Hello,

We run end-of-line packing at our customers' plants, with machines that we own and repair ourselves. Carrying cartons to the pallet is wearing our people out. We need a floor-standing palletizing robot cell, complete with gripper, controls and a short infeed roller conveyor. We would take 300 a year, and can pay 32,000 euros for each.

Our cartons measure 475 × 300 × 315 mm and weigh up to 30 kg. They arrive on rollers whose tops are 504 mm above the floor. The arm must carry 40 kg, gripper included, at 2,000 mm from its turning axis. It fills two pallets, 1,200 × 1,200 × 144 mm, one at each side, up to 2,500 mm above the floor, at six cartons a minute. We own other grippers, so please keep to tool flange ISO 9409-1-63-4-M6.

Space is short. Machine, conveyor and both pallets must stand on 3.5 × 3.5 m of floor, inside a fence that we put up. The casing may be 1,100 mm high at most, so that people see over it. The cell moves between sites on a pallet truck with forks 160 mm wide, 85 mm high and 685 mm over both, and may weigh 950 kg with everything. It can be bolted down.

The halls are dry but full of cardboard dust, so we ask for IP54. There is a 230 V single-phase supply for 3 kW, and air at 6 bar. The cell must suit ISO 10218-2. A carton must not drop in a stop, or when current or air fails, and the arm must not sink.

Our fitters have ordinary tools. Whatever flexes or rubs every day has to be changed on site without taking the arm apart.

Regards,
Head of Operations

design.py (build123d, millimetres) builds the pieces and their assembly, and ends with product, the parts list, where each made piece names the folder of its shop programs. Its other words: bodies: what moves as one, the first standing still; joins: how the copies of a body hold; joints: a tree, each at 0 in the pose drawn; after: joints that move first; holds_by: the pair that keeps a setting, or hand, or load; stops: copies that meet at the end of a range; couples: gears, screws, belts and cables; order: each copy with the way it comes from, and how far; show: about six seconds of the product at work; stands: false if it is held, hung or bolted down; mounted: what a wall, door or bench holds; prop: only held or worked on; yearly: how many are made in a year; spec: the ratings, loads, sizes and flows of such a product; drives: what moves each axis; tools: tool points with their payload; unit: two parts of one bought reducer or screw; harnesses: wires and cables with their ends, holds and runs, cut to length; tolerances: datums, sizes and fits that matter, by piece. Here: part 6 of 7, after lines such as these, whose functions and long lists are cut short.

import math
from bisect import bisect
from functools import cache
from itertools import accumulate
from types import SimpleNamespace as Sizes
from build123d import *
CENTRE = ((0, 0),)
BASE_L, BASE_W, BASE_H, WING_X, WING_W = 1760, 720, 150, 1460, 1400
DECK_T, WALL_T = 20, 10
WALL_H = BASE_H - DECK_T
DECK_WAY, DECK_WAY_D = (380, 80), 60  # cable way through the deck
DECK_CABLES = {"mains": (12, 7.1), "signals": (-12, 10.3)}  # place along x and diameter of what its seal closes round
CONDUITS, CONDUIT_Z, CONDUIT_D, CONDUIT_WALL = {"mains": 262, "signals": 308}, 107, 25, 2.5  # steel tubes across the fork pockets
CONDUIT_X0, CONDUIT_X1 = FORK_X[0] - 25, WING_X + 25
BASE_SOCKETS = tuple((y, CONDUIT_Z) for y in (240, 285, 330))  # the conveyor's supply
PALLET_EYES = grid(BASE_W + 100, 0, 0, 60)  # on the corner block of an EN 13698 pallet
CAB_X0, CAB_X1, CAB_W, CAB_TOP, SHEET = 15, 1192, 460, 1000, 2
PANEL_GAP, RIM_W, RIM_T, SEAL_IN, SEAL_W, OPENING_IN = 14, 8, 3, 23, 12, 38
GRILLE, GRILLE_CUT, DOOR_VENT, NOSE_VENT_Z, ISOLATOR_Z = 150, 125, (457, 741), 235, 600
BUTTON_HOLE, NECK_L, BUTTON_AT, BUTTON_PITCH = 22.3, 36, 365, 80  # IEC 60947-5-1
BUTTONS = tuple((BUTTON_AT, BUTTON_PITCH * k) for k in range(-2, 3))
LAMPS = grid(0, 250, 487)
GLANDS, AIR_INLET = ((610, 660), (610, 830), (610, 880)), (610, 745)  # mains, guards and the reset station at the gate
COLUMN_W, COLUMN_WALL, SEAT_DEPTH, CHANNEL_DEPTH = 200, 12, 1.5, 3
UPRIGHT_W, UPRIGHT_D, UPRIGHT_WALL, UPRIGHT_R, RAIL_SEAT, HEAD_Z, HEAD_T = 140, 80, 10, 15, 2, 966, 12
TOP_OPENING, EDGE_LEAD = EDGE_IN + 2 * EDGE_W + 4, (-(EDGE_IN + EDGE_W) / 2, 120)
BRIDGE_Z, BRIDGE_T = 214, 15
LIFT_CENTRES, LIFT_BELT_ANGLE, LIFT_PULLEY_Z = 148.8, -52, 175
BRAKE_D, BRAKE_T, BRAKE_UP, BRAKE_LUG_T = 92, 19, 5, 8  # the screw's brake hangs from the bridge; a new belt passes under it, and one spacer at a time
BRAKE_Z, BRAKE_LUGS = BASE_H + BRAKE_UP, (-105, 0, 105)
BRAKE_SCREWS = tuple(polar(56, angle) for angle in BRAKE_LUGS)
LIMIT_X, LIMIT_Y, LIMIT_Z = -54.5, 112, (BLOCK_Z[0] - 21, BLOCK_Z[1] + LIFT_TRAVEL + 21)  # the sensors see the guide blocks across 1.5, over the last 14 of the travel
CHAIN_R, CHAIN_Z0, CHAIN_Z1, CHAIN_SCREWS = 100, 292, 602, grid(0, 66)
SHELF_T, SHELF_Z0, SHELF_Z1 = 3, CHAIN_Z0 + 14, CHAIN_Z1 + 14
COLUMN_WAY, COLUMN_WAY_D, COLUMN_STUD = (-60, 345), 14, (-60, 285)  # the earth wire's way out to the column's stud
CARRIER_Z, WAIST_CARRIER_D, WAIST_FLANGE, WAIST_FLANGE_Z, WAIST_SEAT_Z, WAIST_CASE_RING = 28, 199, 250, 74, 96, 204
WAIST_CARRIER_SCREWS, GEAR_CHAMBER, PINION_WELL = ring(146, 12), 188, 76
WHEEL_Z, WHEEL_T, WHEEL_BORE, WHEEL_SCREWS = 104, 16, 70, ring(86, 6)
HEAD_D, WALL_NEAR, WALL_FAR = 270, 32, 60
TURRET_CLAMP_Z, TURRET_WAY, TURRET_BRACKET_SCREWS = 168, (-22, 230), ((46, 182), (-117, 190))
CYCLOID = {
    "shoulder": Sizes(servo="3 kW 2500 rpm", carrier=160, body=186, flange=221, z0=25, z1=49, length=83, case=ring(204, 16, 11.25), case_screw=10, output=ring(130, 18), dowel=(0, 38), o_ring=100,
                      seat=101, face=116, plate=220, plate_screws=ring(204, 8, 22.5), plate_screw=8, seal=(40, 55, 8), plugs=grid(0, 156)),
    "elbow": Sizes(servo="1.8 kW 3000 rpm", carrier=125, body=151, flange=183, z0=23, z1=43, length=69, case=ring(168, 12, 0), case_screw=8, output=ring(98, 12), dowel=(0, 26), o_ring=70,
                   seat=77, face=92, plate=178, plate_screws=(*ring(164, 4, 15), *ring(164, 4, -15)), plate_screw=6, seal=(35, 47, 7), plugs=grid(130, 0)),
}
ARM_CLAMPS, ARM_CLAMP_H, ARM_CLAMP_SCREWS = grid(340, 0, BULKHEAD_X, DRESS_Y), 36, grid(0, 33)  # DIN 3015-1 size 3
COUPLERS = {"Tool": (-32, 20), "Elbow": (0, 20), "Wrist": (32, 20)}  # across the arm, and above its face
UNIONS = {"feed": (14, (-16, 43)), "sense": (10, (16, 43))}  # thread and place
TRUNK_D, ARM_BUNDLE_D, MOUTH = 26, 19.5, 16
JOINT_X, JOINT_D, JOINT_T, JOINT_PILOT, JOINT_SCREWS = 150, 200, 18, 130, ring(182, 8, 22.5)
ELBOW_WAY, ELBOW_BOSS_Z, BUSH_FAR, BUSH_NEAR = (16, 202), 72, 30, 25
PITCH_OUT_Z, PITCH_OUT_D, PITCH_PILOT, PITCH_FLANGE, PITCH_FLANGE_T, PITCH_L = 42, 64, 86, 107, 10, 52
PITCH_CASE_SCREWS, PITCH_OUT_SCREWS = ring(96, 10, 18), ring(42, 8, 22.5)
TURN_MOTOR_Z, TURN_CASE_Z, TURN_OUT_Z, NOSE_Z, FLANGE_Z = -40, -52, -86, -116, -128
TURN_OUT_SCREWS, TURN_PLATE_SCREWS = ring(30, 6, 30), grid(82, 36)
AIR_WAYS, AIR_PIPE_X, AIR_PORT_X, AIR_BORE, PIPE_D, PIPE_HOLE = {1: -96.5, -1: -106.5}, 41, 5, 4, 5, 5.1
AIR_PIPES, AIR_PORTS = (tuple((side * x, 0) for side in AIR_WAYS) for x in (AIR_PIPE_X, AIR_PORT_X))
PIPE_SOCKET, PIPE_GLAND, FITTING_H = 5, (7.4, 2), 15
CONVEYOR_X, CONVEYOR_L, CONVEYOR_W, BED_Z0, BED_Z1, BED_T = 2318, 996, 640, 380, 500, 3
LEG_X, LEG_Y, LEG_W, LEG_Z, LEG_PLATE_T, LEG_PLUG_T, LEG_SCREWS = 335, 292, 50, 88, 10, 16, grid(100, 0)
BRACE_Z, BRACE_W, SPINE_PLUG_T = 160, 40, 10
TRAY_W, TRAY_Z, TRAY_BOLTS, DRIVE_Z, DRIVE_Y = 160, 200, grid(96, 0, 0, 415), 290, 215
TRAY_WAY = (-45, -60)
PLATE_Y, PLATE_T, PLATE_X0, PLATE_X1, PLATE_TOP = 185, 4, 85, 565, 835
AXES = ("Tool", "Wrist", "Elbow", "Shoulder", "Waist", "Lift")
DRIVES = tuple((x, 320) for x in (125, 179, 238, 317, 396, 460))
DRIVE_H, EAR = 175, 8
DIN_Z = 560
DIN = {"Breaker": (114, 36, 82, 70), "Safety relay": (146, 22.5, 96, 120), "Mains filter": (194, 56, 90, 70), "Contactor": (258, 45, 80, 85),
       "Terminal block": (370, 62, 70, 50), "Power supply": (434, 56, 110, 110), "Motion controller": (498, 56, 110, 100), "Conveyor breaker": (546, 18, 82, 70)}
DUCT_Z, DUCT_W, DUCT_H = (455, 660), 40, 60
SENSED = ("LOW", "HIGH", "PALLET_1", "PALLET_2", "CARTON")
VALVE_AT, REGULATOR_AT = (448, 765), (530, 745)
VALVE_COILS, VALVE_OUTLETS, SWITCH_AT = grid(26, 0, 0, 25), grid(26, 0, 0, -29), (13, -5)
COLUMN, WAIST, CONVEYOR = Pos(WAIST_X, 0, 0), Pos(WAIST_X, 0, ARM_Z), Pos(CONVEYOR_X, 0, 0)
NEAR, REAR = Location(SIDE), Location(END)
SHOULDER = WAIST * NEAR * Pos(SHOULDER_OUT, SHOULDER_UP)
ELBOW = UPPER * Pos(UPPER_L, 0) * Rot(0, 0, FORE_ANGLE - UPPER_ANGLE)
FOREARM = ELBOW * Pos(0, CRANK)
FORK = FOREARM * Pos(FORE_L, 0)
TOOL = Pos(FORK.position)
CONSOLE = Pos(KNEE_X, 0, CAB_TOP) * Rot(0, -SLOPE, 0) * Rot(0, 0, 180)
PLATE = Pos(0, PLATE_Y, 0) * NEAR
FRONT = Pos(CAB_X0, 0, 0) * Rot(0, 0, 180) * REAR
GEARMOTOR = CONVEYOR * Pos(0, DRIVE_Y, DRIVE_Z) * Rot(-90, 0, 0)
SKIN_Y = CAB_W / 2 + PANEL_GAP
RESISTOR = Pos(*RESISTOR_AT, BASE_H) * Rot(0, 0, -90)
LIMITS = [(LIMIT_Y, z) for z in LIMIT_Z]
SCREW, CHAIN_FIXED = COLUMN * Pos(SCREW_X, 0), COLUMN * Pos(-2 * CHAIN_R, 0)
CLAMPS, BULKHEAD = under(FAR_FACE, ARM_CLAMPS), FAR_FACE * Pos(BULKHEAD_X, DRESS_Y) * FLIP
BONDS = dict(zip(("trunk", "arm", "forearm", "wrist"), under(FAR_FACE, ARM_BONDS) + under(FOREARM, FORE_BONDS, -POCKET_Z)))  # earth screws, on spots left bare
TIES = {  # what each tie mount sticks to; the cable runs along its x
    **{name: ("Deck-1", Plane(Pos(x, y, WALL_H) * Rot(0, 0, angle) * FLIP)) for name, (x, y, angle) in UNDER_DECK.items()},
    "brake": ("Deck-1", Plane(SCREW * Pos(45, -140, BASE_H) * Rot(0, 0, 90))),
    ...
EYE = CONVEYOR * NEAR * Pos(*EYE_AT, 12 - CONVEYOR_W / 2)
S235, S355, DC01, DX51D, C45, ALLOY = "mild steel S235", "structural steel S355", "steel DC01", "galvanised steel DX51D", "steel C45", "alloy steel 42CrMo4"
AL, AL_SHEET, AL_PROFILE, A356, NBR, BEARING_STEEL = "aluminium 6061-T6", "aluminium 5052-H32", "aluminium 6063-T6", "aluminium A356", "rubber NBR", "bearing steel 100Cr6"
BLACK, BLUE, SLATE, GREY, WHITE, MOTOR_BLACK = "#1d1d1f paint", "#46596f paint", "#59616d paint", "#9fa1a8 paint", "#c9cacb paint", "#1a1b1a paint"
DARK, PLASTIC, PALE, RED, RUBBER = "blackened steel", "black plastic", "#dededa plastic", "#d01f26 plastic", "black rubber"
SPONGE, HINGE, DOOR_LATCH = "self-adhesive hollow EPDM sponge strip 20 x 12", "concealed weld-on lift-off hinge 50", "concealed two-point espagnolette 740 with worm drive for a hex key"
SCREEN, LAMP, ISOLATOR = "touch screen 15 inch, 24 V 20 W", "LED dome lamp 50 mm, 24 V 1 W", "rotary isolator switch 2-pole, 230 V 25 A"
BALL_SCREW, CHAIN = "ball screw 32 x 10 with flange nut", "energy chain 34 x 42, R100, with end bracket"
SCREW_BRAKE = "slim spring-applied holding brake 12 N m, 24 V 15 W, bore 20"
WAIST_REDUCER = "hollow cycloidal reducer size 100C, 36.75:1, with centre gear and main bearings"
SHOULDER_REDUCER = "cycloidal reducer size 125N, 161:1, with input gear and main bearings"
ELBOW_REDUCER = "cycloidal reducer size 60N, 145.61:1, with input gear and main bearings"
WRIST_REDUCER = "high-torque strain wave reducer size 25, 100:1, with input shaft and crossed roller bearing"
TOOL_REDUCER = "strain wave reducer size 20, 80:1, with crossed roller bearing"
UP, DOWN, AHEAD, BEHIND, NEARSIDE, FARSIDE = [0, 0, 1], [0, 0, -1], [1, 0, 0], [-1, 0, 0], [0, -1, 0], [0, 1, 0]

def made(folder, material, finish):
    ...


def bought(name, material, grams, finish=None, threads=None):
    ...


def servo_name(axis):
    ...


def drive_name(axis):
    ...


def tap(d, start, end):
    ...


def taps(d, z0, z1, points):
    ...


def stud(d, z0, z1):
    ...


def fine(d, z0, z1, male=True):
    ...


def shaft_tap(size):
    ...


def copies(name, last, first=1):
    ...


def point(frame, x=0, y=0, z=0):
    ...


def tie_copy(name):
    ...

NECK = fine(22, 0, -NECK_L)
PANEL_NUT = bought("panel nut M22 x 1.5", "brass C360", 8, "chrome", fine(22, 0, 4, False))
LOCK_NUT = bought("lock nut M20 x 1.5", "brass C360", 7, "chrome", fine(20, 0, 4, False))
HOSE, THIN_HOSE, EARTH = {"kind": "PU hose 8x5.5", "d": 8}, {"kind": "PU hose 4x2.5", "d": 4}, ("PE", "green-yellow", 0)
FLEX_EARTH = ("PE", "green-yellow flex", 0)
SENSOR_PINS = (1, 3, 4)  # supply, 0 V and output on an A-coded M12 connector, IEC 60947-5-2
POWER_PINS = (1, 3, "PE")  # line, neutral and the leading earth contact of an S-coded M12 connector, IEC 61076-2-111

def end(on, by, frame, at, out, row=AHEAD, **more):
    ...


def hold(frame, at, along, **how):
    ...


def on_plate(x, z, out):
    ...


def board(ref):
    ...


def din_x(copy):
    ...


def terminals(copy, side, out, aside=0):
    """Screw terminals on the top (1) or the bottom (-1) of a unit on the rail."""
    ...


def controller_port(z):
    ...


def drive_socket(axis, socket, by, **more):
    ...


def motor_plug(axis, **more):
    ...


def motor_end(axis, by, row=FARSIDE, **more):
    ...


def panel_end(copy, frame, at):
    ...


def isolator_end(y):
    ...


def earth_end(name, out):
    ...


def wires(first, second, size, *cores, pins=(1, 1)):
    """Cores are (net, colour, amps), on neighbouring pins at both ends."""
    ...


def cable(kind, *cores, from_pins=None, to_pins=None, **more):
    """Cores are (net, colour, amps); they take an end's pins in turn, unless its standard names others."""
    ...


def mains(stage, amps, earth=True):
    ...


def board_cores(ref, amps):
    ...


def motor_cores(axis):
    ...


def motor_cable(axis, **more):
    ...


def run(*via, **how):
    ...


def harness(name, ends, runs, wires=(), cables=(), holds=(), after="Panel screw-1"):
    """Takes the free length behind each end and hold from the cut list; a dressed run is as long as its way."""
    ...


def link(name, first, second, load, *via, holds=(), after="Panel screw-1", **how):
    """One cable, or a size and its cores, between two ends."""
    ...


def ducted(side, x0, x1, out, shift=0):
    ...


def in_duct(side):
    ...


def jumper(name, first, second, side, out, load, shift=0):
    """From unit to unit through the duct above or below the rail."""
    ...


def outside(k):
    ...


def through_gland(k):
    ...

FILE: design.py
def tied(**bundles):
    """Holds on the tie mounts, for bundles of the diameters given."""
    return {name: hold(Location(TIES[name][1]), (0, 0, 5 + d / 2), AHEAD, tie=tie_copy(name)) for name, d in bundles.items()}


def deck_seal(cables):
    return {"deck": hold(Pos(*DECK_WAY, WALL_H), (DECK_CABLES[cables][0], 0, DECK_T / 2), DOWN, by="Deck grommet-1")}


def under_deck(cables):
    """Down through the deck's seal, and along the conduit to the wing."""
    x, y = DECK_WAY[0] + DECK_CABLES[cables][0], DECK_WAY[1]
    return [[x + 50, y - 10, BASE_H + 60], "deck", [x - 15, y + 45, WALL_H - 50], f"{cables} way", *([at, CONDUITS[cables], CONDUIT_Z] for at in (CONDUIT_X0 - 20, CONDUIT_X1 + 10)), f"{cables} wing"]


def base_socket(k, by):
    """The back of the socket if it is screwed, else its mouth."""
    copy, frame = ["Supply socket-1", *copies("Signal socket", 2)][k], REAR * Pos(*BASE_SOCKETS[k], BASE_L)
    return end(copy, by, frame, (0, 0, -18), DOWN, pitch=5) if by == "ferrule" else end(copy, by, frame, (0, 0, 12), UP, keyed="label")


def to_tray(y):
    """Along the spine, and up through the floor of the conveyor's tray."""
    return [point(CONVEYOR, -LEG_X - 40, 90 + 3 * y, CONDUIT_Z), "spine", point(CONVEYOR, TRAY_WAY[0] - 50, TRAY_WAY[1] + y + 10, BRACE_Z - 25),
            point(CONVEYOR, TRAY_WAY[0], TRAY_WAY[1] + y / 3, TRAY_Z), point(CONVEYOR, TRAY_WAY[0] + 10, TRAY_WAY[1] - 40, DRIVE_Z + 3 * y)]


def sensor_harness():
    sensors = [*(end(f"Limit sensor-{k}", "lead", COLUMN * REAR, (*at, LIMIT_X - 37), DOWN) for k, at in enumerate(LIMITS, 1)),
               *(end(f"Pallet eye-{k}", "M12 4", REAR, (*at, WING_X + 40), UP, fitted_in_place=True) for k, at in enumerate(PALLET_EYES, 1)), base_socket(2, "ferrule")]
    refs = {name.lower(): f"J{11 + k}" for k, name in enumerate(SENSED)}
    ends = {**{ref: board(ref) for ref in (*refs.values(), "J17")}, **dict(zip(refs, sensors)), "feed": base_socket(1, "ferrule")}
    holds = {"gather": hold(PLATE, (450, DUCT_Z[1] + 30, 75), AHEAD), **deck_seal("signals"), **tied(pillar=12.6, LOW=4.3, HIGH=4.3, pallet=4.3, **{name: 10.3 for name in ("pillar foot", "signals way", "signals wing")})}
    runs = [*(run(ref, "gather") for ref in (*refs.values(), "J17")), run("gather", "pillar", cover="spiral"), run("pillar", "pillar foot", [640, 60, 230], *under_deck("signals"), cover="spiral"),
            run("pillar", [740, 200, 440], "LOW", point(COLUMN, -100, 165, BASE_H), point(COLUMN, -130, 130, LIMIT_Z[0] + 10), "low"),
            run("pillar", [720, 212, 690], "HIGH", point(COLUMN, -130, 130, LIMIT_Z[1] - 20), "high"),
            run("signals wing", [1660, 260, 70], "pallet", [1620, -380, 70], "pallet_1"), run("signals wing", [1650, 370, 80], "pallet_2"), run("signals wing", "feed"), run("signals wing", "carton")]
    cables = [cable("3x0.25 cable", *board_cores(ref, 0.03), to_pins=None if ends[name]["by"] == "lead" else SENSOR_PINS, **{"from": ref, "to": name}) for name, ref in refs.items()]
    cables.append(cable("2x0.25 cable", *board_cores("J17", 0.02), **{"from": "J17", "to": "feed"}))
    return harness("Sensors", ends, runs, cables=cables, holds=holds)


def lift_harness():
    lead = SCREW * Pos(0, 0, BRAKE_Z + BRAKE_T / 2) * Rot(0, 0, LIFT_BELT_ANGLE)
    ends = {"drive": motor_plug("Lift"), "output": drive_socket("Lift", "brake", "ferrule", row=FARSIDE), "motor": motor_end("Lift", "M17 10"), "coil": end("Screw brake-1", "lead", lead, (BRAKE_D / 2, 0, 0), AHEAD, UP)}
    runs = [run("drive", [520, -140, 320], "lift pillar"), run("output", [545, -120, 300], "lift pillar"), run("lift pillar", [790, -230, 495], "lift"), run("lift", [960, -228, 505], "motor"),
            run("lift", [990, -220, 440], [1060, -208, 210], "brake", "coil")]
    cables = [motor_cable("Lift", **{"from": "drive", "to": "motor"}), cable("2x0.5 cable", ("Screw B+", "red", 0.6), ("Screw B-", "blue", 0.6), **{"from": "output", "to": "coil"})]
    return harness("Lift motor", ends, runs, cables=cables, holds=tied(brake=5, lift=12, **{"lift pillar": 12}))


def bulkhead_ends(side):
    """Where the trunk (-1) and the arm's harness (1) plug into the bracket on the upper arm."""
    places = [*((name, f"Motor coupler-{k}", "M17 10", at) for k, (name, at) in enumerate(COUPLERS.items(), 1)), *((name, f"{name.title()} union-1", "fitting", at) for name, (_, at) in UNIONS.items())]
    return {f"{name} joint": end(copy, by, BULKHEAD, (side * MOUTH, *at), (side, 0, 0), FARSIDE, keyed="coding pins", fitted_in_place=True) for name, copy, by, at in places}


def arm_clamp(k):
    return hold(CLAMPS[k - 1], (0, 0, ARM_CLAMP_H / 2), AHEAD, by=f"Harness clamp-{k}")


def bond_end(name, out):
    return end(f"Earth screw-{list(BONDS).index(name) + 1}", "ring M5", BONDS[name], (0, 0, 0), out, UP)


def trunk_harness():
    """From the cabinet through chain, waist and shoulder: the part that flexes most, and is renewed by itself."""
    axes = AXES[:5]
    ends = {**{f"{axis} drive": motor_plug(axis, fitted_in_place=True) for axis in axes}, "Waist": motor_end("Waist", "M17 10", UP, exit=FARSIDE), "Shoulder": motor_end("Shoulder", "M23 10"),
            **{name: end("Vacuum valve-1", "fitting", PLATE * Pos(*VALVE_AT), (*at, 44), UP) for name, at in zip(("feed", "sense"), VALVE_OUTLETS)}, **bulkhead_ends(-1),
            "deck": earth_end("trunk", BEHIND), "column earth": earth_end("column", (-0.4, -1, 0)), "onward earth": earth_end("column", (0.4, -1, 0)), "arm earth": bond_end("trunk", BEHIND)}
    holds = {"gather": hold(Pos(), (555, -85, 420), UP), "hoses": hold(Pos(), (570, 40, 760), AHEAD),
             "frame": hold(CHAIN_FIXED, (0, 0, SHELF_Z1 + SHELF_T / 2), DOWN, by="Trunk grommet-1"), "column": hold(COLUMN, (0, 0, SHELF_Z0 + SHELF_T / 2), DOWN, by="Trunk grommet-2"),
             "waist": hold(WAIST, (0, 0, TURRET_CLAMP_Z + 1), UP, by="Waist grommet-1"), "turret": hold(WAIST * NEAR, (*TURRET_WAY, 1 - WALL_FAR), DOWN, by="Turret grommet-1"),
             "shoulder": arm_clamp(1), "wall": hold(COLUMN * REAR, (*COLUMN_WAY, (COLUMN_WALL - COLUMN_W) / 2), DOWN, by="Column grommet-1")}
    runs = [*(run(f"{axis} drive", on_plate(DRIVES[k][0] + 50, 260 + 10 * k, 300 - 10 * k), "gather") for k, axis in enumerate(axes)),
            run("gather", [600, -30, SHELF_Z1 + 90], "frame", cover="ties"), run("feed", "hoses"), run("sense", "hoses"), run("hoses", [650, 10, 730], "frame"),
            run("frame", point(COLUMN, -CHAIN_R, 0, CHAIN_Z0 - CHAIN_R), "column", chain=True), run("column", "waist"),
            run("waist", point(WAIST, -20, -20, 215), point(WAIST, -65, -41, 228), point(WAIST, -115, -42, 275), "Waist"), run("waist", "turret"),
            run("waist", point(WAIST, 2, -20, 212), point(WAIST, 20, -41, 215), point(WAIST, 85, -54, 205), "Shoulder"),
            run("turret", point(SHOULDER, -50, -40, -215), "shoulder", cover="braid"), *(run("shoulder", name) for name in (*bulkhead_ends(-1), "arm earth")),
            run("deck", "gather"), run("column", "wall"), run("wall", "column earth"), run("wall", "onward earth")]
    cables = [*(motor_cable(axis, **{"from": f"{axis} drive", "to": f"{axis} joint" if axis in COUPLERS else axis}) for axis in axes), {**HOSE, "from": "feed", "to": "feed joint"}, {**THIN_HOSE, "from": "sense", "to": "sense joint"}]
    return harness("Trunk", ends, runs, wires("deck", "column earth", 2.5, FLEX_EARTH) + wires("onward earth", "arm earth", 2.5, FLEX_EARTH), cables, holds, "Forearm screw-8")


def arm_harness():
    """Like the trunk at the shoulder, it crosses the elbow in a free bow over the hub, which the joint bends rather than twists."""
    ends = {**bulkhead_ends(1), "arm earth": bond_end("arm", AHEAD), "forearm earth": bond_end("forearm", AHEAD), "wrist earth": bond_end("wrist", AHEAD),
            "Elbow": motor_end("Elbow", "M17 10", fitted_in_place=True), "Wrist": motor_end("Wrist", "Micro-Fit 2x5"), "tool motor": motor_end("Tool", "Micro-Fit 2x5"),
            "Tool": hold(FOREARM, (700, -22, -28), AHEAD, by="strip", body="forearm"), "reducer": hold(FOREARM, (700, 22, -28), AHEAD, by="splice", body="forearm"),
            **{name: end(f"Air fitting-{k}", "fitting", TOOL, (*AIR_PIPES[k - 1], TURN_MOTOR_Z + FITTING_H), UP) for k, name in enumerate(("feed", "sense"), 1)}}
    holds = {"elbow": arm_clamp(2),
             "housing": hold(ELBOW, (*ELBOW_WAY, 4 - ELBOW_BOSS_Z), UP, by="Elbow cable bush-1"), "bush": hold(ELBOW, (*ELBOW_WAY, ELBOW_BOSS_Z - 4), UP, by="Motor cable bush-1"),
             "neck": hold(FOREARM, (580, 0, 0), AHEAD), **tied(wires=6, hose=7, **{"tool wires": 6})}
    holds["tool wires"]["after"] = "Tool plate screw-1"
    runs = [*(run(name, "elbow") for name in (*bulkhead_ends(1), "arm earth")), run("neck", point(FOREARM, 750, 0, -44), point(FOREARM, 778, 0, -54), "forearm earth"), run("wires", point(FOREARM, 890, -12, -68), "wrist earth"),
            run("elbow", point(ELBOW, -10, 70, -220), "housing", cover="braid"), run("housing", "bush", "Elbow"), run("housing", point(FOREARM, JOINT_X), "neck", cover="ties"), run("neck", "Wrist"),
            *(one for name, tie, y in (("Tool", "wires", -26), ("reducer", "hose", 26)) for one in (run("neck", name), run(name, point(FOREARM, 760, y, -48), point(FOREARM, 820, y, -66), tie))),
            run("wires", point(FORK, -30, 5, -78), point(FORK, 0, 0, -55), "tool wires", "tool motor"),
            *(run("hose", point(FORK, -30, 15, -78), point(TOOL, 12 * side, 55, 10), point(TOOL, 38 * side, 18, 15), name) for name, side in zip(("feed", "sense"), AIR_WAYS))]
    cores = motor_cores("Tool")
    pair = {"kind": "3x0.14 screened twisted pair robot cable", "d": 2.8, "from": "Tool", "to": "tool motor", "cores": cable("", *cores)["cores"][7:]}
    cables = [*(motor_cable(axis, **{"from": f"{axis} joint", "to": axis}) for axis in AXES[:3]), pair,
              {**HOSE, "from": "feed joint", "to": "reducer"}, {**THIN_HOSE, "from": "reducer", "to": "feed"}, {**THIN_HOSE, "from": "sense joint", "to": "sense"}]
    single = [(net, f"{colour} PTFE flex", amps) for net, colour, amps in cores]
    loom = [*wires("Tool", "tool motor", 0.34, *single[:3]), *wires("Tool", "tool motor", 0.34, *single[4:7], pins=(5, 5)), *wires("arm earth", "forearm earth", 2.5, FLEX_EARTH),
            *wires("Tool", "wrist earth", 0.34, single[3], pins=(4, 1)), *wires("wrist earth", "tool motor", 0.5, single[3], pins=(1, 4))]
    return harness("Arm", ends, runs, loom, cables, holds, "Forearm screw-8")

def drive_chain(name, socket, feed, size, cores, *via, shared=()):
    """Looped from drive to drive in twin ferrules."""
    chain = ["feed", *AXES[::-1]]
    pairs = list(zip(chain, chain[1:]))
    return harness(name, {"feed": feed, **{axis: drive_socket(axis, socket, "ferrule", pitch=6) for axis in AXES}}, [run("feed", *via, chain[1], dressed=True), *(run(*pair) for pair in pairs[1:])],
                   [wire for a, b in pairs for wire in wires(a, b, size, *cores, *(shared if a != "feed" else ()))])


def console_harness():
    """These buttons halt, choose job and mode, and clear a message: none gives torque or starts a move."""
    names = ("halt", "job", "mode", "ack")
    ends = {"board": board("J4"), **{name: panel_end(copy, CONSOLE, at) for name, copy, at in zip(names, ["Halt button-1", *copies("Console button", 3)], BUTTONS[1:])}}
    common, *signals = board_cores("J4", 0.1)
    loom = [wire for a, b in zip(ends, names) for wire in wires(a, b, 0.5, common)] + [wire for k, name in enumerate(names) for wire in wires("board", name, 0.5, signals[k], pins=(k + 2, 2))]
    return harness("Console buttons", ends, [run("board", "buttons", cover="ties"), *(run("buttons", name) for name in names)], loom, holds=tied(buttons=4.7))


def forked(name, ref, amps, first, second):
    """Two pairs from one plug of the board."""
    cores = board_cores(ref, amps)
    return harness(name, {"board": board(ref), "a": first, "b": second}, [run("board", "a"), run("board", "b")], wires("board", "a", 0.5, *cores[:2]) + wires("board", "b", 0.5, *cores[2:4], pins=(3, 1)))


def contactor_harness():
    """Both coils, and the mirror contacts in series with the reset button."""
    ends = {"board": board("J8"), **{copy: end(copy, "ferrule", PLATE, (din_x(copy), DIN_Z + 12, DIN["Contactor"][3]), UP, pitch=6) for copy in copies("Contactor", 2)}}
    (first, second), cores = copies("Contactor", 2), board_cores("J8", 0.25)
    return harness("Contactor coils", ends, [run("board", "fork", cover="ties"), run("fork", first), run("fork", second)],
                   [*wires("board", first, 0.5, *cores[:2]), *wires("board", second, 0.5, *cores[2:4], pins=(3, 1)), *wires("board", first, 0.5, cores[4], pins=(5, 3)),
                    *wires(first, second, 0.5, ("MIRROR", "orange", 0.1), pins=(4, 3)), *wires("board", second, 0.5, cores[5], pins=(6, 4))],
                   holds={"fork": hold(PLATE, (250, 630, 110), NEARSIDE)})


def conveyor_supply():
    """Line and neutral from the branch's own breaker, earth from the terminals."""
    cores = mains(6, 0.8)
    ends = {"breaker": terminals("Conveyor breaker-1", -1, 40), "earth": terminals("Terminal block-1", -1, 28, 16),
            "jacket": hold(PLATE, (PLATE_X1 + 10, DUCT_Z[0] + 8, 32), AHEAD, by="strip"), "socket": base_socket(0, "ferrule")}
    runs = [run("breaker", "jacket"), run("earth", *ducted(-1, 386, 520, 32, 8), "jacket", **in_duct(-1)), run("jacket", "pillar mains", [600, 110, 200], *under_deck("mains"), "socket")]
    return harness("Conveyor supply", ends, runs, wires("breaker", "jacket", 1.5, *cores[:2]) + wires("earth", "jacket", 1.5, EARTH, pins=(1, 3)),
                   [cable("3x1.5 cable", *cores, to_pins=POWER_PINS, **{"from": "jacket", "to": "socket"})], {**deck_seal("mains"), **tied(**{name: DECK_CABLES["mains"][1] for name in TIES if "mains" in name})})


PATCH = {"kind": "Cat6 slim patch cable", "d": 3.8}
TRAY = CONVEYOR * NEAR * Pos(0, DRIVE_Z, CONVEYOR_W / 2 + BED_T - 95)
HARNESSES = [
    link("Mains cord", outside(0), terminals("Terminal block-1", 1, 18), cable("3x2.5 cable", *mains(0, 13)), "gland", *ducted(1, PLATE_X1 - 10, 385, 18, 8), holds=through_gland(0)),
    link("Isolator feed", terminals("Terminal block-1", -1, 12), isolator_end(-14), (2.5, *mains(0, 13, False)), *ducted(-1, 370, 80, 12, -11), [78, 60, 480], [115, 20, 540], dressed=True),
    link("Breaker feed", terminals("Breaker-1", -1, 24), isolator_end(14), (2.5, *mains(1, 13, False)), *ducted(-1, din_x("Breaker-1"), 85, 24, 8), [92, 80, 510], [135, 35, 570], dressed=True),
    jumper("Filter feed", "Breaker-1", "Mains filter-1", 1, 20, (2.5, *mains(2, 13, False))),
    link("Filter earth", terminals("Terminal block-1", 1, 12, -16), terminals("Mains filter-1", 1, 28, 16), (2.5, EARTH),
         *ducted(1, din_x("Terminal block-1") - 16, din_x("Mains filter-1") + 16, 12), after="Mains filter-1", **in_duct(1)),
    jumper("Contactor feed", "Mains filter-1", "Contactor-1", -1, 16, (2.5, *mains(3, 12, False)), 8),
    jumper("Contactor link", "Contactor-1", "Contactor-2", 1, 20, (2.5, *mains(4, 12, False))),
    jumper("Supply feed", "Mains filter-1", "Power supply-1", -1, 46, (2.5, *mains(3, 1.2, False)), -10),
    link("Supply earth", terminals("Terminal block-1", 1, 28, 16), terminals("Power supply-1", 1, 28), (2.5, EARTH), *ducted(1, 386, 434, 28, -2), dressed=True),
    link("Switched feed", terminals("Contactor-2", -1, 30), terminals("Terminal block-1", -1, 28, -16), (2.5, *mains(5, 12, False)), *ducted(-1, 306, 354, 29, 4), dressed=True),
    harness("Earth bond", {"a": terminals("Terminal block-1", -1, 12, 16), "b": earth_end("deck", FARSIDE)},
            [run("a", *ducted(-1, 386, 585, 12), [655, 220, 400], "earth", [655, 220, 260], [620, 160, 175], "b", dressed=True)], wires("a", "b", 4, EARTH), holds=tied(earth=4.2)),
    link("Cabinet earth", terminals("Terminal block-1", -1, 12, -16), earth_end("cabinet", FARSIDE), (2.5, EARTH), *ducted(-1, 354, 75, 7, 2), [35, 125, 465], dressed=True),
    link("Door strap", earth_end("strap", NEARSIDE), earth_end("door", FARSIDE), (2.5, FLEX_EARTH), [140, -205, 430], after="@door"),
    link("Far panel strap", earth_end("far strap", NEARSIDE), earth_end("far panel", BEHIND), (2.5, FLEX_EARTH), [440, 185, 870]),
    link("Near side strap", earth_end("side 1 strap", FARSIDE), earth_end("side 1 panel", AHEAD), (2.5, FLEX_EARTH), [1135, -170, 840], after="Side panel screw-4"),
    link("Far side strap", earth_end("side 2 strap", NEARSIDE), earth_end("side 2 panel", AHEAD), (2.5, FLEX_EARTH), [1135, 170, 840], after="Side panel screw-4"),
    link("Back panel strap", earth_end("back strap", FARSIDE), earth_end("back panel", FARSIDE), (2.5, FLEX_EARTH), [1175, 20, 730], after="Side panel screw-4"),
    link("Conveyor earth", end("Speed controller-1", "ferrule", TRAY, (0, -10, 0), DOWN), earth_end("conveyor", NEARSIDE), (1.5, EARTH), after="@conveyor"),
    drive_chain("Drive mains", "mains", terminals("Terminal block-1", -1, 28), 2.5, mains(5, 12), on_plate(370, 490, 40), on_plate(380, 488, 80), on_plate(480, 470, 170), on_plate(475, 400, 200), shared=[("DC+", "red", 4), ("DC-", "black", 4)]),
    drive_chain("Drive logic", "control", terminals("Power supply-1", -1, 85), 1.5, board_cores("J1", 6), on_plate(434, 490, 90), on_plate(505, 450, 150), on_plate(495, 362, 190)),
    drive_chain("Torque off", "safety", board("J9"), 0.5, board_cores("J9", 0.1), on_plate(282, DUCT_Z[1], 135), on_plate(400, 520, 215), on_plate(500, 345, 215)),
    link("Resistor lead", drive_socket("Lift", "dump", "ferrule", row=FARSIDE), end("Braking resistor-1", "lead", RESISTOR, (0, DRIVE_H / 2, 25), FARSIDE), (1.5, ("DUMP+", "white silicone", 2), ("DUMP-", "white silicone", 2))),
    link("Board supply", board("J1"), terminals("Power supply-1", 1, 45), (1.5, *board_cores("J1", 3.3)), on_plate(260, 717, 45), *ducted(1, 258, 434, 45, -8), **in_duct(1)),
    link("Controller lead", board("J2"), terminals("Motion controller-1", 1, 45), cable("4x0.5 screened cable", *board_cores("J2", 0.6), d=5.6), on_plate(290, 690, 80), *ducted(1, 340, 480, 45, 8)),
    link("EtherCAT", controller_port(-10), drive_socket("Lift", "in", "RJ45"), PATCH, on_plate(520, 440, 240)),
    *(link(f"EtherCAT {b.lower()}", drive_socket(a, "out", "RJ45"), drive_socket(b, "in", "RJ45"), PATCH) for a, b in zip(AXES[1:], AXES)),
    link("Screen data", controller_port(10), end("Touch screen-1", "RJ45", CONSOLE, (80, 0, -36), DOWN), PATCH),
    link("Screen supply", board("J5"), end("Touch screen-1", "pluggable 5.08 2", CONSOLE, (120, -80, -36), DOWN), (0.5, *board_cores("J5", 0.85)), cover="twisted"),
    link("Stop button", board("J3"), panel_end("Stop button-1", CONSOLE, BUTTONS[0]), (0.5, *board_cores("J3", 0.1)), [130, 125, 800], cover="ties"),
    console_harness(), contactor_harness(),
    forked("Lamps", "J6", 0.05, *(panel_end(base, Pos(0, 0, CAB_TOP), at) for base, at in zip(("Green lamp base-1", "Red lamp base-1"), LAMPS))),
    forked("Air control", "J10", 0.1, end("Vacuum valve-1", "ferrule", PLATE * Pos(*VALVE_AT), (*VALVE_COILS[0], 44), UP), end("Air regulator-1", "ferrule", PLATE * Pos(*REGULATOR_AT), (0, 0, 54), UP)),
    forked("Grip control", "J20", 0.1, end("Vacuum valve-1", "ferrule", PLATE * Pos(*VALVE_AT), (*VALVE_COILS[1], 44), UP), end("Vacuum switch-1", "lead", PLATE * Pos(*VALVE_AT), (*SWITCH_AT, 61), UP)),
    link("Safety relay", board("J18"), end("Safety relay-1", "ferrule", PLATE, (din_x("Safety relay-1"), DIN_Z, DIN["Safety relay"][3]), UP, FARSIDE, pitch=4), (0.5, *board_cores("J18", 0.5)), cover="ties"),
    link("Edge lead", board("J19"), end("Sensing edge-1", "lead", COLUMN, (*EDGE_LEAD, HEAD_Z + HEAD_T), DOWN), cable("4x0.25 cable", *board_cores("J19", 0.1)), [330, 80, 880], "edge", [660, 100, 920], holds=tied(edge=4.7)),
    link("Fan lead", board("J7"), end("Filter fan-1", "lead", FRONT, (-55, NOSE_VENT_Z + 50, -45), DOWN), (0.5, *board_cores("J7", 0.25)), on_plate(170, 700, 80), on_plate(70, 640, 100), "fan", holds=tied(fan=3.4), cover="twisted"),
    link("Air feed", end("Air inlet-1", "fitting", NEAR, (*AIR_INLET, 10 - SKIN_Y), UP), end("Air regulator-1", "fitting", PLATE * Pos(*REGULATOR_AT), (18, 0, 22), AHEAD, UP), HOSE, after="Lamp nut-1"),
    link("Valve feed", end("Air regulator-1", "fitting", PLATE * Pos(*REGULATOR_AT), (-18, 0, 22), BEHIND, UP), end("Vacuum valve-1", "fitting", PLATE * Pos(*VALVE_AT), (31, -20, 22), AHEAD, UP), HOSE),
    link("Guard cable", outside(1), board("J16"), cable("16x0.25 cable", *board_cores("J16", 0.1), d=8.5), "gland", on_plate(520, 860, 70), on_plate(380, 840, 85), holds=through_gland(1)),
    link("Reset cable", outside(2), board("J21"), cable("4x0.5 cable", *board_cores("J21", 0.02), d=6), "gland", on_plate(520, 890, 80), on_plate(330, 850, 110), holds=through_gland(2)),
    link("Conveyor feed", terminals("Terminal block-1", 1, 28, -16), terminals("Conveyor breaker-1", 1, 34), (2.5, *mains(5, 0.8, False)), *ducted(1, 354, din_x("Conveyor breaker-1"), 34, 3), **in_duct(1)),
    conveyor_supply(),
    link("Conveyor cord", base_socket(0, "M12 power 3"), end("Speed controller-1", "ferrule", TRAY, (0, -25, 0), DOWN, pitch=6), cable("3x1.5 cable", *mains(6, 0.8), from_pins=POWER_PINS), *to_tray(-10),
         holds={"spine": hold(CONVEYOR, (-240, -10, BRACE_Z - BRACE_W / 2 - 4), AHEAD, tie="Spine-1")}, after="@conveyor"),
    link("Run cord", base_socket(1, "M12 4"), end("Speed controller-1", "ferrule", TRAY, (-14, 34, 0), DOWN, pitch=4), cable("2x0.25 cable", *board_cores("J17", 0.02)), *to_tray(10),
         holds={"spine": hold(CONVEYOR, (-215, 10, BRACE_Z - BRACE_W / 2 - 2.2), AHEAD, tie="Spine-1")}, after="@conveyor"),
    link("Eye cord", base_socket(2, "M12 4"), end("Carton eye-1", "lead", EYE, (0, 0, -27), DOWN), cable("3x0.25 cable", *board_cores("J15", 0.03), from_pins=SENSOR_PINS), "leg", point(EYE, 0, -30, -60), holds=tied(leg=4.3), after="@conveyor"),
    link("Conveyor motor", end("Speed controller-1", "ferrule", TRAY, (0, 20, 0), DOWN, pitch=6), end("Gearmotor-1", "lead", GEARMOTOR, (44, 0, -120), AHEAD, UP),
         cable("4x0.75 cable", ("U1", "brown", 0.8), ("U2", "black", 0.8), ("Z2", "grey", 0.4), EARTH), after="@conveyor"),
    lift_harness(), sensor_harness(), trunk_harness(), arm_harness(),
]

product = {
    "name": "Carton palletizing workstation, 40 kg",
    "yearly": 300,
    "pieces": {
        "Deck": made("deck", S235, BLACK),
        "Base side": made("base_side", S235, BLACK),
        "Base front": made("base_front", S235, BLACK),
        "Base back": made("base_back", S235, BLACK),
        "Wing wall": made("wing_wall", S235, BLACK),
        "Fork rib": made("fork_rib", S235, BLACK),
        "Wing end": made("wing_end", S235, BLACK),
        "Pit floor": made("pit_floor", S235, BLACK),
        "Conduit": made("conduit", S235, BLACK),
        "Conduit bush": bought("ribbed end bush for a tube of bore 20", "PA6", 2, PLASTIC),
        "Anchor pad": made("anchor_pad", S235, BLACK),
        "Anchor bracket": made("anchor_bracket", S235, BLACK),
        "Anchor bracket bolt": {"bought": "ISO4017 M10x20", "finish": DARK},
        "Supply socket": bought("panel socket M12 power, S-coded, 230 V 12 A, M20 x 1.5", "PA6 V0", 20, PLASTIC, fine(20, 0, -18)),
        "Signal socket": bought("panel socket M12, A-coded, 4-pole, M20 x 1.5", "PA6 V0", 18, PLASTIC, fine(20, 0, -18)),
        "Socket nut": LOCK_NUT,
        "Hand hole cover": made("hand_hole_cover", S235, BLACK),
        "Hand hole screw": {"bought": "ISO7380 M6x12", "finish": DARK},
        "Cabinet nose": made("cabinet_nose", DC01, BLUE),
        "Near frame": made("near_frame", DC01, BLUE),
        "Far frame": made("far_frame", DC01, BLUE),
        "Back wall": made("back_wall", DC01, BLUE),
        "Cabinet top": made("cabinet_top", DC01, BLUE),
        "Console": made("console", DC01, BLUE),
        "Far corner": made("far_corner", "PA12", BLUE),
        "Near corner": made("near_corner", "PA12", BLUE),
        "Cabinet foot": made("cabinet_foot", S235, BLUE),
        "Sill seal": bought("self-adhesive closed-cell EPDM sponge strip 8 x 6", "foam", 25, RUBBER),
        "Cabinet spacer": bought("thick washer 8.4 x 21 x 4, DIN 7349", S235, 9, "zinc steel"),
        "Cabinet screw": {"bought": "ISO4762 M8x20"},
        "Earth stud": bought("copper-plated weld stud M8 x 20, ISO 13918", S235, 8, "copper", [stud(8, 20, 0)]),
        "Earth lock washer": bought("serrated lock washer M8, DIN 6798", S235, 1, "zinc steel"),
        "Earth nut": {"bought": "ISO4032 M8"},
        "Deck grommet": bought("split cable entry seal 60 x 20 with gel insert, IP66", NBR, 85, RUBBER),
        "Door": made("door", DC01, SLATE),
        "Door rim": made("door_rim", S235, SLATE),
        "Far panel": made("far_panel", DC01, SLATE),
        "Side panel": made("side_panel", DC01, SLATE),
        "Side rim": made("side_rim", S235, SLATE),
        "Panel hook": made("panel_hook", DC01, SLATE),
        "Back panel": made("back_panel", DC01, SLATE),
        "Back rim": made("back_rim", S235, SLATE),
        "Door seal": bought(SPONGE, "foam", 60, "black rubber"),
        "Side seal": bought(SPONGE + ", side panel", "foam", 60, "black rubber"),
        "Back seal": bought(SPONGE + ", back panel", "foam", 55, "black rubber"),
        "Panel standoff": {"bought": "STANDOFF M5x16"},
        "Panel screw": {"bought": "ISO7380 M5x10", "finish": SLATE},
        "Side panel bush": bought("tapped weld stud M6, 10 x 14, ISO 13918", S235, 6, SLATE, taps(6, 0, -PANEL_GAP, CENTRE)),
        "Side panel screw": {"bought": "ISO7380 M6x12"},
        "Hinge frame leaf": bought(HINGE, S235, 22),
        "Hinge door leaf": bought(HINGE, S235, 12),
        "Latch case": bought(DOOR_LATCH, S235, 410),
        "Latch bolt": bought(DOOR_LATCH, S235, 160),
        "Latch keeper": bought("weld-on keeper for a mushroom cam", S235, 9),
        "Door stop nut": {"bought": "CLINCH M6"},
        "Door stop screw": {"bought": "ISO4762 M6x16"},
        "Door grille": bought("outlet filter 150 x 150 IP54", "ABS V0", 130, "#d4d6d8 plastic"),
        "Filter fan": bought("filter fan 150 x 150 IP54, 24 V 6 W", "ABS V0", 420, "#d4d6d8 plastic"),
        "Touch screen": bought(SCREEN, AL, 2300, "aluminium"),
        "Screen glass": bought(SCREEN, "glass", 600, "#08090b plastic"),
        "Stop button": bought("emergency stop button 22 mm, 2 NC, 24 V 6 A", "PC V0", 80, RED, NECK),
        "Halt button": bought("red push button 22 mm, 24 V", "PC V0", 50, RED, NECK),
        "Console button": bought("metal push button 22 mm, 24 V", "stainless steel 304", 40, "stainless steel", NECK),
        "Button nut": PANEL_NUT,
        "Green lamp base": bought("green " + LAMP, "PC V0", 60, PLASTIC, NECK),
        "Red lamp base": bought("red " + LAMP, "PC V0", 60, PLASTIC, NECK),
        "Lamp nut": PANEL_NUT,
        "Green lamp": bought("green " + LAMP, "PC", 20, "#22d36b plastic"),
        "Red lamp": bought("red " + LAMP, "PC", 20, RED),
        "Isolator": bought(ISOLATOR, "PA6 V0", 70, "#e2c52a plastic", NECK),
        "Isolator block": bought("isolator switch block 2-pole, 230 V 25 A, with ring nut", "PA6 V0", 140, PALE, fine(22, -SHEET, -NECK_L - 3, False)),
        "Isolator handle": bought(ISOLATOR, "PA6 V0", 30, RED),
        "Cable gland": bought("cable gland M20 x 1.5", "PA6", 20, PLASTIC, fine(20, 0, -12)),
        "Reset gland": bought("cable gland M20 x 1.5 with reducing seal, 4 to 7", "PA6", 20, PLASTIC, fine(20, 0, -12)),
        "Air inlet": bought("bulkhead air coupling with push-in fitting 8", "brass C360", 70, threads=fine(20, 0, -12)),
        "Gland nut": LOCK_NUT,
        "Mounting plate": made("mounting_plate", DX51D, "zinc steel"),
        "Mounting plate screw": {"bought": "ISO4762 M8x20"},
        "Tool servo drive": bought(drive_name("Tool"), "PC-ABS V0", 900, "#3a3d42 plastic"),
        "Wrist servo drive": bought(drive_name("Wrist"), "PC-ABS V0", 900, "#3a3d42 plastic"),
        "Elbow servo drive": bought(drive_name("Elbow"), "PC-ABS V0", 1200, "#3a3d42 plastic"),
        "Shoulder servo drive": bought(drive_name("Shoulder"), "PC-ABS V0", 2100, "#3a3d42 plastic"),
        "Waist servo drive": bought(drive_name("Waist"), "PC-ABS V0", 1200, "#3a3d42 plastic"),
        "Lift servo drive": bought(drive_name("Lift"), "PC-ABS V0", 1200, "#3a3d42 plastic"),
        "Braking resistor": bought("potted braking resistor 50 ohm 200 W, IP65, with thermal cut-out", AL, 480),
        "Resistor screw": {"bought": "ISO4762 M6x16"},
        "DIN rail": bought("DIN rail 35 x 7.5, 460 long", DX51D, 160),
        "Breaker": bought("circuit breaker 2-pole C16, 230 V", "PA6 V0", 240, PALE),
        "Safety relay": bought("two-channel safety relay 24 V, PL e, with a reset monitored on its falling edge, instant contacts and contacts delayed 1.5 s", "PA6 V0", 230, "#e2c52a plastic"),
        "Mains filter": bought("mains filter 230 V 20 A", AL, 520),
        "Contactor": bought("contactor 230 V 25 A, 24 V coil, mirror contact", "PA6 V0", 480, PALE),
        "Terminal block": bought("terminal block 230 V 32 A: line and neutral ways, unswitched and switched, and seven earth ways bonded to the rail", "PA6 V0", 150, "#7fae3a plastic"),
        "Power supply": bought("power supply 230 V to 24 V 10 A, with input fuse, for a 16 A branch", AL, 950),
        "Motion controller": bought("EtherCAT motion controller 24 V 15 W", AL, 700, "#3a3d42 paint"),
        "Conveyor breaker": bought("circuit breaker 1-pole and neutral C4, 230 V", "PA6 V0", 120, PALE),
        "Wiring duct": bought("slotted wiring duct 40 x 60, 460 long", "PVC", 170, "#9a9da0 plastic"),
        "Device screw": {"bought": "ISO7380 M4x8"},
        "Duct screw": {"bought": "ISO7380 M4x6"},
        "Board standoff": {"bought": "STANDOFF M3x12"},
        "IO board": made("io_board", "FR4", "green"),
        "Board screw": {"bought": "ISO4762 M3x6"},
        "Vacuum valve": bought("solenoid valve block 24 V 2 W: 3/2 normally open for the ejector, 2/2 normally shut for blow-off", AL, 280, threads=taps(5, 36, 28, [SWITCH_AT])),
        "Vacuum switch": bought("vacuum switch M5, 24 V, set to -60 kPa, proof to 8 bar", "PA6 V0", 20, PLASTIC, [stud(5, 0, -5)]),
        "Air regulator": bought("air filter regulator, 5 micron, with water trap, gauge and pressure switch, set to 6 bar", AL, 260),
        "Lift foot": made("lift_foot", S235, BLACK),
        "Lift upright": made("lift_upright", S355, BLACK),
        "Drive pedestal": made("drive_pedestal", S235, BLACK),
        "Lift head": made("lift_head", S235, BLACK),
        "Column wiper": made("column_wiper", NBR, RUBBER),
        "Head seal": bought("self-adhesive soft sponge strip 30 x 15", "foam", 40, RUBBER),
        "Sensing edge": bought("self-adhesive safety sensing edge 12 x 24, mitred frame, two NC channels, 24 V", "rubber EPDM", 260, RUBBER),
        "Limit tab": made("limit_tab", S235, BLACK),
        "Limit sensor": bought("inductive sensor M12, 24 V PNP, range 4", "brass C360", 40, "chrome", fine(12, 0, -11)),
        "Limit sensor nut": bought("thin nut M12 x 1", "brass C360", 4, "chrome", fine(12, 0, 4, False)),
        "Lift foot screw": {"bought": "ISO4762 M16x40"},
        "Guide rail": bought("profile rail size 30, 930 long", BEARING_STEEL, 4180),
        "Rail screw": {"bought": "ISO4762 M8x25"},
        "Column": made("column", S355, BLACK),
        "Column top": made("column_top", S235, BLACK),
        "Block shim": made("block_shim", "stainless steel 304", "stainless steel"),
        "Guide block": bought("flange ball guide block size 30", BEARING_STEEL, 1090),
        "Block screw": {"bought": "ISO4762 M8x25"},
        "Nut bracket": made("nut_bracket", AL, "aluminium"),
        "Nut bracket screw": {"bought": "ISO4762 M10x35"},
        "Ball nut": bought(BALL_SCREW, BEARING_STEEL, 800),
        "Ball screw": bought(BALL_SCREW, BEARING_STEEL, 4400, threads=fine(25, BRIDGE_Z - 10, BRIDGE_Z)),
        "Screw locknut": bought("precision locknut M25 x 1.5", C45, 45, DARK, fine(25, BRIDGE_Z - 10, BRIDGE_Z, False)),
        "Ball nut screw": {"bought": "ISO4762 M8x30"},
        "Fixed support": bought("flanged screw support unit 25 with paired angular contact bearings", S235, 1300, DARK),
        "Fixed support screw": {"bought": "ISO4762 M8x30"},
        "Floating support": bought("support unit FF20 with ball bearing", S235, 400, DARK),
        "Floating support screw": {"bought": "ISO4762 M6x20"},
        "Drive bridge": made("drive_bridge", S235, DARK),
        "Motor nut plate": made("motor_nut_plate", S235, "zinc steel"),
        "Bridge dowel": {"bought": "ISO2338 8x30"},
        "Bridge screw": {"bought": "ISO4762 M10x35"},
        "Screw pulley": bought("timing pulley HTD 48-5M-15", AL, 220, threads=[tap(4, (12.8, 0, 23), (22, 0, 23))]),
        "Screw pulley key": bought("parallel key 6 x 6 x 45, DIN 6885 A", C45, 12),
        "Screw pulley set screw": {"bought": "ISO4026 M4x8"},
        "Screw brake": bought(SCREW_BRAKE, S235, 720, DARK, taps(6, BRAKE_T, BRAKE_T - BRAKE_LUG_T, BRAKE_SCREWS)),
        "Screw brake rotor": bought(SCREW_BRAKE, C45, 140),
        "Brake spacer": bought("steel spacer 6.4 x 11 x 40", S235, 20, "zinc steel"),
        "Brake screw": {"bought": "ISO4762 M6x65"},
        "Lift pulley": bought("timing pulley HTD 24-5M-15", AL, 55, threads=[tap(4, (13.8, 0, 23), (18.5, 0, 23))]),
        "Lift pulley set screw": {"bought": "ISO4026 M4x5"},
        "Lift belt": bought("timing belt HTD 480-5M-15", "rubber CR", 30, RUBBER),
        "Lower buffer": bought("polyurethane buffer 30 x 20, 90 Shore A, with M6 stud", "TPU", 22, RUBBER, [stud(6, 0, -10)]),
        "Upper buffer": bought("polyurethane buffer 30 x 32, 90 Shore A, with M6 stud", "TPU", 32, RUBBER, [stud(6, 0, -10)]),
        "Column shelf": made("column_shelf", DX51D, "zinc steel"),
        "Column shelf nut": {"bought": "CLINCH M6"},
        "Column shelf screw": {"bought": "ISO7380 M6x20"},
        "Frame shelf": made("frame_shelf", DX51D, "zinc steel"),
        "Frame shelf screw": {"bought": "ISO4762 M6x12"},
        "Energy chain": bought(CHAIN, "PA6-GF30", 520, PLASTIC),
        "Fixed end bracket": bought(CHAIN, "PA6-GF30", 40, PLASTIC, taps(5, 0, 14, CHAIN_SCREWS)),
        "Moving end bracket": bought("cable carrier end bracket 34 x 42 with inserts", "PA6-GF30", 40, PLASTIC, taps(5, 0, 14, CHAIN_SCREWS)),
        "End bracket screw": {"bought": "ISO4762 M5x16"},
        "Trunk grommet": bought("split strain-relief grommet 36 x 3", NBR, 10, RUBBER),
        "Column grommet": bought("ribbed push-in cable bush 14 x 13", NBR, 3, RUBBER),
        "Mounting disc": made("mounting_disc", S235, DARK),
        "Disc screw": {"bought": "ISO4762 M12x35", "finish": DARK},
        "Disc dowel": {"bought": "ISO2338 10x30"},
        "Arm base": made("arm_base", A356, GREY),
        "Cable tube": made("cable_tube", C45, "steel"),
        "Waist carrier": bought(WAIST_REDUCER, ALLOY, 11400, threads=taps(12, CARRIER_Z, CARRIER_Z + 20, WAIST_CARRIER_SCREWS)),
        "Waist pin ring": bought(WAIST_REDUCER, ALLOY, 7100, GREY),
        "Waist centre gear": bought(WAIST_REDUCER, ALLOY, 1000, threads=taps(6, WHEEL_Z - 9, WHEEL_Z, WHEEL_SCREWS)),
        "Waist carrier screw": {"bought": "ISO4762 M12x45"},
        "Waist case screw": {"bought": "ISO4762 M8x30"},
        "Waist O-ring": {"bought": "ORING 204x2"},
        "Waist face O-ring": {"bought": "ORING 100x2"},
        "Waist motor O-ring": {"bought": "ORING 110x2"},
        "Waist wheel": made("waist_wheel", ALLOY, "steel"),
        "Waist wheel screw": {"bought": "ISO4762 M6x25"},
        "Waist pinion": made("waist_pinion", ALLOY, "steel"),
        "Pinion set screw": {"bought": "ISO4026 M4x6"},
        "Centre bearing inner": bought("ball bearing 6813", BEARING_STEEL, 55),
        "Centre bearing outer": bought("ball bearing 6813", BEARING_STEEL, 70),
        "Waist lip seal": bought("shaft seal 55 x 72 x 8", NBR, 25, RUBBER),
        "Turret": made("turret", A356, GREY),
        "Waist grease plug": {"bought": "ISO4026 M8x10"},
        "Turret bracket": made("turret_bracket", DC01, BLACK),
        "Turret bracket screw": {"bought": "ISO7380 M5x10"},
        "Waist cable bush": bought("ribbed split cable bush 58", NBR, 18, RUBBER),
        "Waist grommet": bought("split strain-relief grommet 36 x 2", NBR, 9, RUBBER),
        "Turret grommet": bought("split strain-relief grommet 26 x 2", NBR, 6, RUBBER),
        "Shoulder carrier": bought(SHOULDER_REDUCER, ALLOY, 8300, threads=taps(10, 0, 12.5, CYCLOID["shoulder"].output)),
        "Shoulder pin ring": bought(SHOULDER_REDUCER, ALLOY, 4900),
        "Shoulder input gear": bought(SHOULDER_REDUCER, ALLOY, 450),
        "Shoulder draw bolt": {"bought": "ISO4762 M6x65"},
        "Shoulder case screw": {"bought": "ISO4762 M10x45"},
        "Shoulder case O-ring": {"bought": "ORING 183x2"},
        "Shoulder stop block": made("shoulder_stop_block", C45, DARK),
        "Shoulder block screw": {"bought": "ISO4762 M10x55"},
        "Shoulder dog": made("shoulder_dog", S355, DARK),
        "Shoulder clamp ring": made("shoulder_clamp_ring", C45, DARK),
        "Shoulder output screw": {"bought": "ISO4762 M10x35"},
        "Shoulder dowel": {"bought": "stepped locating pin 10 p6 / 9.9 x 20"},
        "Shoulder output O-ring": {"bought": "ORING 100x2"},
        "Shoulder motor plate": made("shoulder_motor_plate", AL, "#2b302e paint"),
        "Shoulder plate screw": {"bought": "ISO4762 M8x20", "finish": DARK},
        "Shoulder plate O-ring": {"bought": "ORING 183x2"},
        "Shoulder lip seal": bought("shaft seal %d x %d x %d" % CYCLOID["shoulder"].seal, NBR, 15, RUBBER),
        "Shoulder grease plug": {"bought": "ISO4026 M8x10", "finish": DARK},
        "Shoulder gasket": made("shoulder_gasket", NBR, RUBBER),
        "Shoulder cover": made("shoulder_cover", AL_SHEET, GREY),
        "Shoulder cover screw": {"bought": "ISO7380 M5x12"},
        "Elbow carrier": bought(ELBOW_REDUCER, ALLOY, 5400, threads=taps(10, 0, 12.5, CYCLOID["elbow"].output)),
        "Elbow pin ring": bought(ELBOW_REDUCER, ALLOY, 3200),
        "Elbow input gear": bought(ELBOW_REDUCER, ALLOY, 300),
        "Elbow draw bolt": {"bought": "ISO4762 M6x55"},
        "Elbow case screw": {"bought": "ISO4762 M8x35"},
        "Elbow case O-ring": {"bought": "ORING 148x2"},
        "Elbow stop block": made("elbow_stop_block", C45, DARK),
        "Elbow block screw": {"bought": "ISO4762 M8x45"},
        "Elbow dog": made("elbow_dog", S355, DARK),
        "Elbow clamp ring": made("elbow_clamp_ring", C45, DARK),
        "Elbow output screw": {"bought": "ISO4762 M10x35"},
        "Elbow dowel": {"bought": "stepped locating pin 10 p6 / 9.9 x 20"},
        "Elbow output O-ring": {"bought": "ORING 70x2"},
        "Elbow motor plate": made("elbow_motor_plate", AL, "#2b302e paint"),
        "Elbow plate screw": {"bought": "ISO4762 M6x20", "finish": DARK},
        "Elbow plate O-ring": {"bought": "ORING 148x2"},
        "Elbow lip seal": bought("shaft seal %d x %d x %d" % CYCLOID["elbow"].seal, NBR, 15, RUBBER),
        "Elbow grease plug": {"bought": "ISO4026 M8x10", "finish": DARK},
        "Elbow gasket": made("elbow_gasket", NBR, RUBBER),
        "Elbow cover": made("elbow_cover", AL_SHEET, GREY),
        "Elbow cover screw": {"bought": "ISO7380 M5x12"},
        "Harness clamp": bought("split cable clamp DIN 3015-1 size 3, with rubber insert and cover plate", "PA6", 50, PLASTIC),
        "Harness clamp screw": {"bought": "ISO4762 M6x45"},
        "Plug bracket": made("plug_bracket", DC01, "zinc steel"),
        "Plug bracket screw": {"bought": "ISO7380 M5x12"},
        "Motor coupler": bought("panel feed-through connector M17, 10-pole, 630 V 9 A, IP67, M20 x 1.5", "brass C360", 45, "chrome", fine(20, 0, -MOUTH)),
        "Motor coupler nut": LOCK_NUT,
        "Feed union": bought("bulkhead push-in union for an 8 hose, M14 x 1", "brass C360", 25, "chrome", fine(14, 0, -MOUTH)),
        "Feed union nut": bought("thin nut M14 x 1", "brass C360", 5, "chrome", fine(14, 0, 4, False)),
        "Sense union": bought("bulkhead push-in union for a 4 hose, M10 x 1", "brass C360", 15, "chrome", fine(10, 0, -MOUTH)),
        "Sense union nut": bought("thin nut M10 x 1", "brass C360", 4, "chrome", fine(10, 0, 4, False)),
        "Earth screw washer": bought("serrated lock washer M5, DIN 6798", S235, 0.4, "zinc steel"),
        "Earth screw": {"bought": "ISO7380 M5x10"},
        "Upper arm": made("upper_arm", A356, GREY),
        "Dog screw": {"bought": "ISO10642 M8x20"},
        "Elbow housing": made("elbow_housing", A356, GREY),
        "Elbow stop pad": made("stop_pad", NBR, RUBBER),
        "Elbow back gasket": made("elbow_back_gasket", "foam", "#9fa1a8 rubber"),
        "Elbow back washer": {"bought": "ISO7089 M4"},
        "Elbow back cover": made("elbow_back_cover", "ABS", GREY),
        "Elbow back screw": {"bought": "ISO4762 M4x12", "finish": GREY},
        "Elbow cable bush": bought("ribbed split cable bush 30", NBR, 10, RUBBER),
        "Motor cable bush": bought("ribbed split cable bush 25", NBR, 7, RUBBER),
        "Forearm": made("forearm", A356, GREY),
        "Forearm washer": bought("hardened washer 8.4 x 18 x 3, 45 HRC", C45, 5, GREY),
        "Forearm screw": {"bought": "ISO4762 M8x30", "finish": GREY},
        "Forearm dowel": {"bought": "ISO2338 8x24"},
        "Belt cover": made("belt_cover", "ABS", GREY),
        "Wrist cover": made("wrist_cover", "ABS", GREY),
        "Wrist gasket": made("wrist_gasket", "foam", "#9fa1a8 rubber"),
        "Wrist cover washer": {"bought": "ISO7089 M4"},
        "Wrist cover screw": {"bought": "ISO4762 M4x12", "finish": GREY},
        "Wrist motor bracket": made("wrist_motor_bracket", S235, "zinc steel"),
        "Wrist bracket spacer": bought("steel spacer 5.3 x 10 x 18", S235, 8, "zinc steel"),
        "Wrist bracket screw": {"bought": "ISO4762 M5x35"},
        "Wrist motor pulley": bought("timing pulley HTD 24-5M-9, bore 14", AL, 29, threads=[tap(4, (9.8, 0, 6), (17, 0, 6))]),
        "Wrist input pulley": bought("timing pulley HTD 24-5M-9, bore 12", AL, 31, threads=[tap(4, (6, 0, 6), (17, 0, 6))]),
        "Wrist pulley set screw": {"bought": "ISO4026 M4x6"},
        "Wrist belt": bought("timing belt HTD 520-5M-9", "rubber CR", 20, RUBBER),
        "Wrist circular spline": bought(WRIST_REDUCER, ALLOY, 900),
        "Wrist flexspline": bought(WRIST_REDUCER, ALLOY, 480, threads=taps(8, PITCH_OUT_Z, PITCH_OUT_Z + 12, PITCH_OUT_SCREWS)),
        "Wrist wave generator": bought(WRIST_REDUCER, ALLOY, 270),
        "Wrist case screw": {"bought": "ISO4762 M5x20"},
        "Wrist output screw": bought("low head cap screw M8 x 16, DIN 7984", ALLOY, 10, DARK, [stud(8, 0, -16)]),
        "Wrist bearing inner": bought("ball bearing 6712-2RS", BEARING_STEEL, 27),
        "Wrist bearing outer": bought("ball bearing 6712-2RS", BEARING_STEEL, 33),
        "Trunnion": made("trunnion", C45, DARK),
        "Bearing retainer": made("bearing_retainer", DC01, "zinc steel"),
        "Retainer screw": {"bought": "ISO7380 M4x10"},
        "Wrist body": made("wrist_body", A356, GREY),
        "Tool motor plate": made("tool_motor_plate", AL, GREY),
        "Tool plate screw": {"bought": "ISO4762 M5x16"},
        "Tool circular spline": bought(TOOL_REDUCER, ALLOY, 620),
        "Tool flexspline": bought(TOOL_REDUCER, ALLOY, 230, threads=taps(5, TURN_OUT_Z, TURN_OUT_Z + 10, TURN_OUT_SCREWS)),
        "Tool wave generator": bought(TOOL_REDUCER, ALLOY, 130),
        "Tool draw bolt": {"bought": "ISO4762 M5x12"},
        "Wrist nose": made("wrist_nose", AL, GREY),
        "Nose screw": {"bought": "ISO4762 M5x60"},
        "Air plug": {"bought": "ISO4026 M4x4"},
        "Air pipe": made("air_pipe", "stainless steel 304", "stainless steel"),
        "Pipe O-ring": {"bought": "ORING 5x1.5"},
        "Air fitting": bought("straight push-in fitting M5 for a 4 hose", "brass C360", 4, "chrome", [stud(5, 0, -4)]),
        "Tool flange": made("tool_flange", C45, DARK),
        "Union seal": bought("polyurethane rotary rod seal 56 x 63.5 x 3.2 with NBR energiser, ISO 7425-2", "TPU", 3, PLASTIC),
        "Tool flange screw": {"bought": "ISO4762 M5x35"},
        "Lift motor stator": bought(servo_name("Lift"), AL, 4300, MOTOR_BLACK),
        "Lift motor rotor": bought(servo_name("Lift"), C45, 1500, threads=shaft_tap("1 kW")),
        "Lift motor brake": bought(servo_name("Lift"), AL, 1100, MOTOR_BLACK),
        "Lift motor encoder": bought(servo_name("Lift"), AL, 300, MOTOR_BLACK),
        "Lift motor bearing": bought(servo_name("Lift"), BEARING_STEEL, 125),
        "Lift motor screw": {"bought": "ISO4762 M8x35", "finish": DARK},
        "Waist motor stator": bought(servo_name("Waist"), AL, 4300, MOTOR_BLACK),
        "Waist motor rotor": bought(servo_name("Waist"), C45, 1500, threads=shaft_tap("1 kW")),
        "Waist motor brake": bought(servo_name("Waist"), AL, 1100, MOTOR_BLACK),
        "Waist motor encoder": bought(servo_name("Waist"), AL, 300, MOTOR_BLACK),
        "Waist motor bearing": bought(servo_name("Waist"), BEARING_STEEL, 125),
        "Waist motor screw": {"bought": "ISO4762 M8x25", "finish": DARK},
        "Shoulder motor stator": bought(servo_name("Shoulder"), AL, 6000, MOTOR_BLACK),
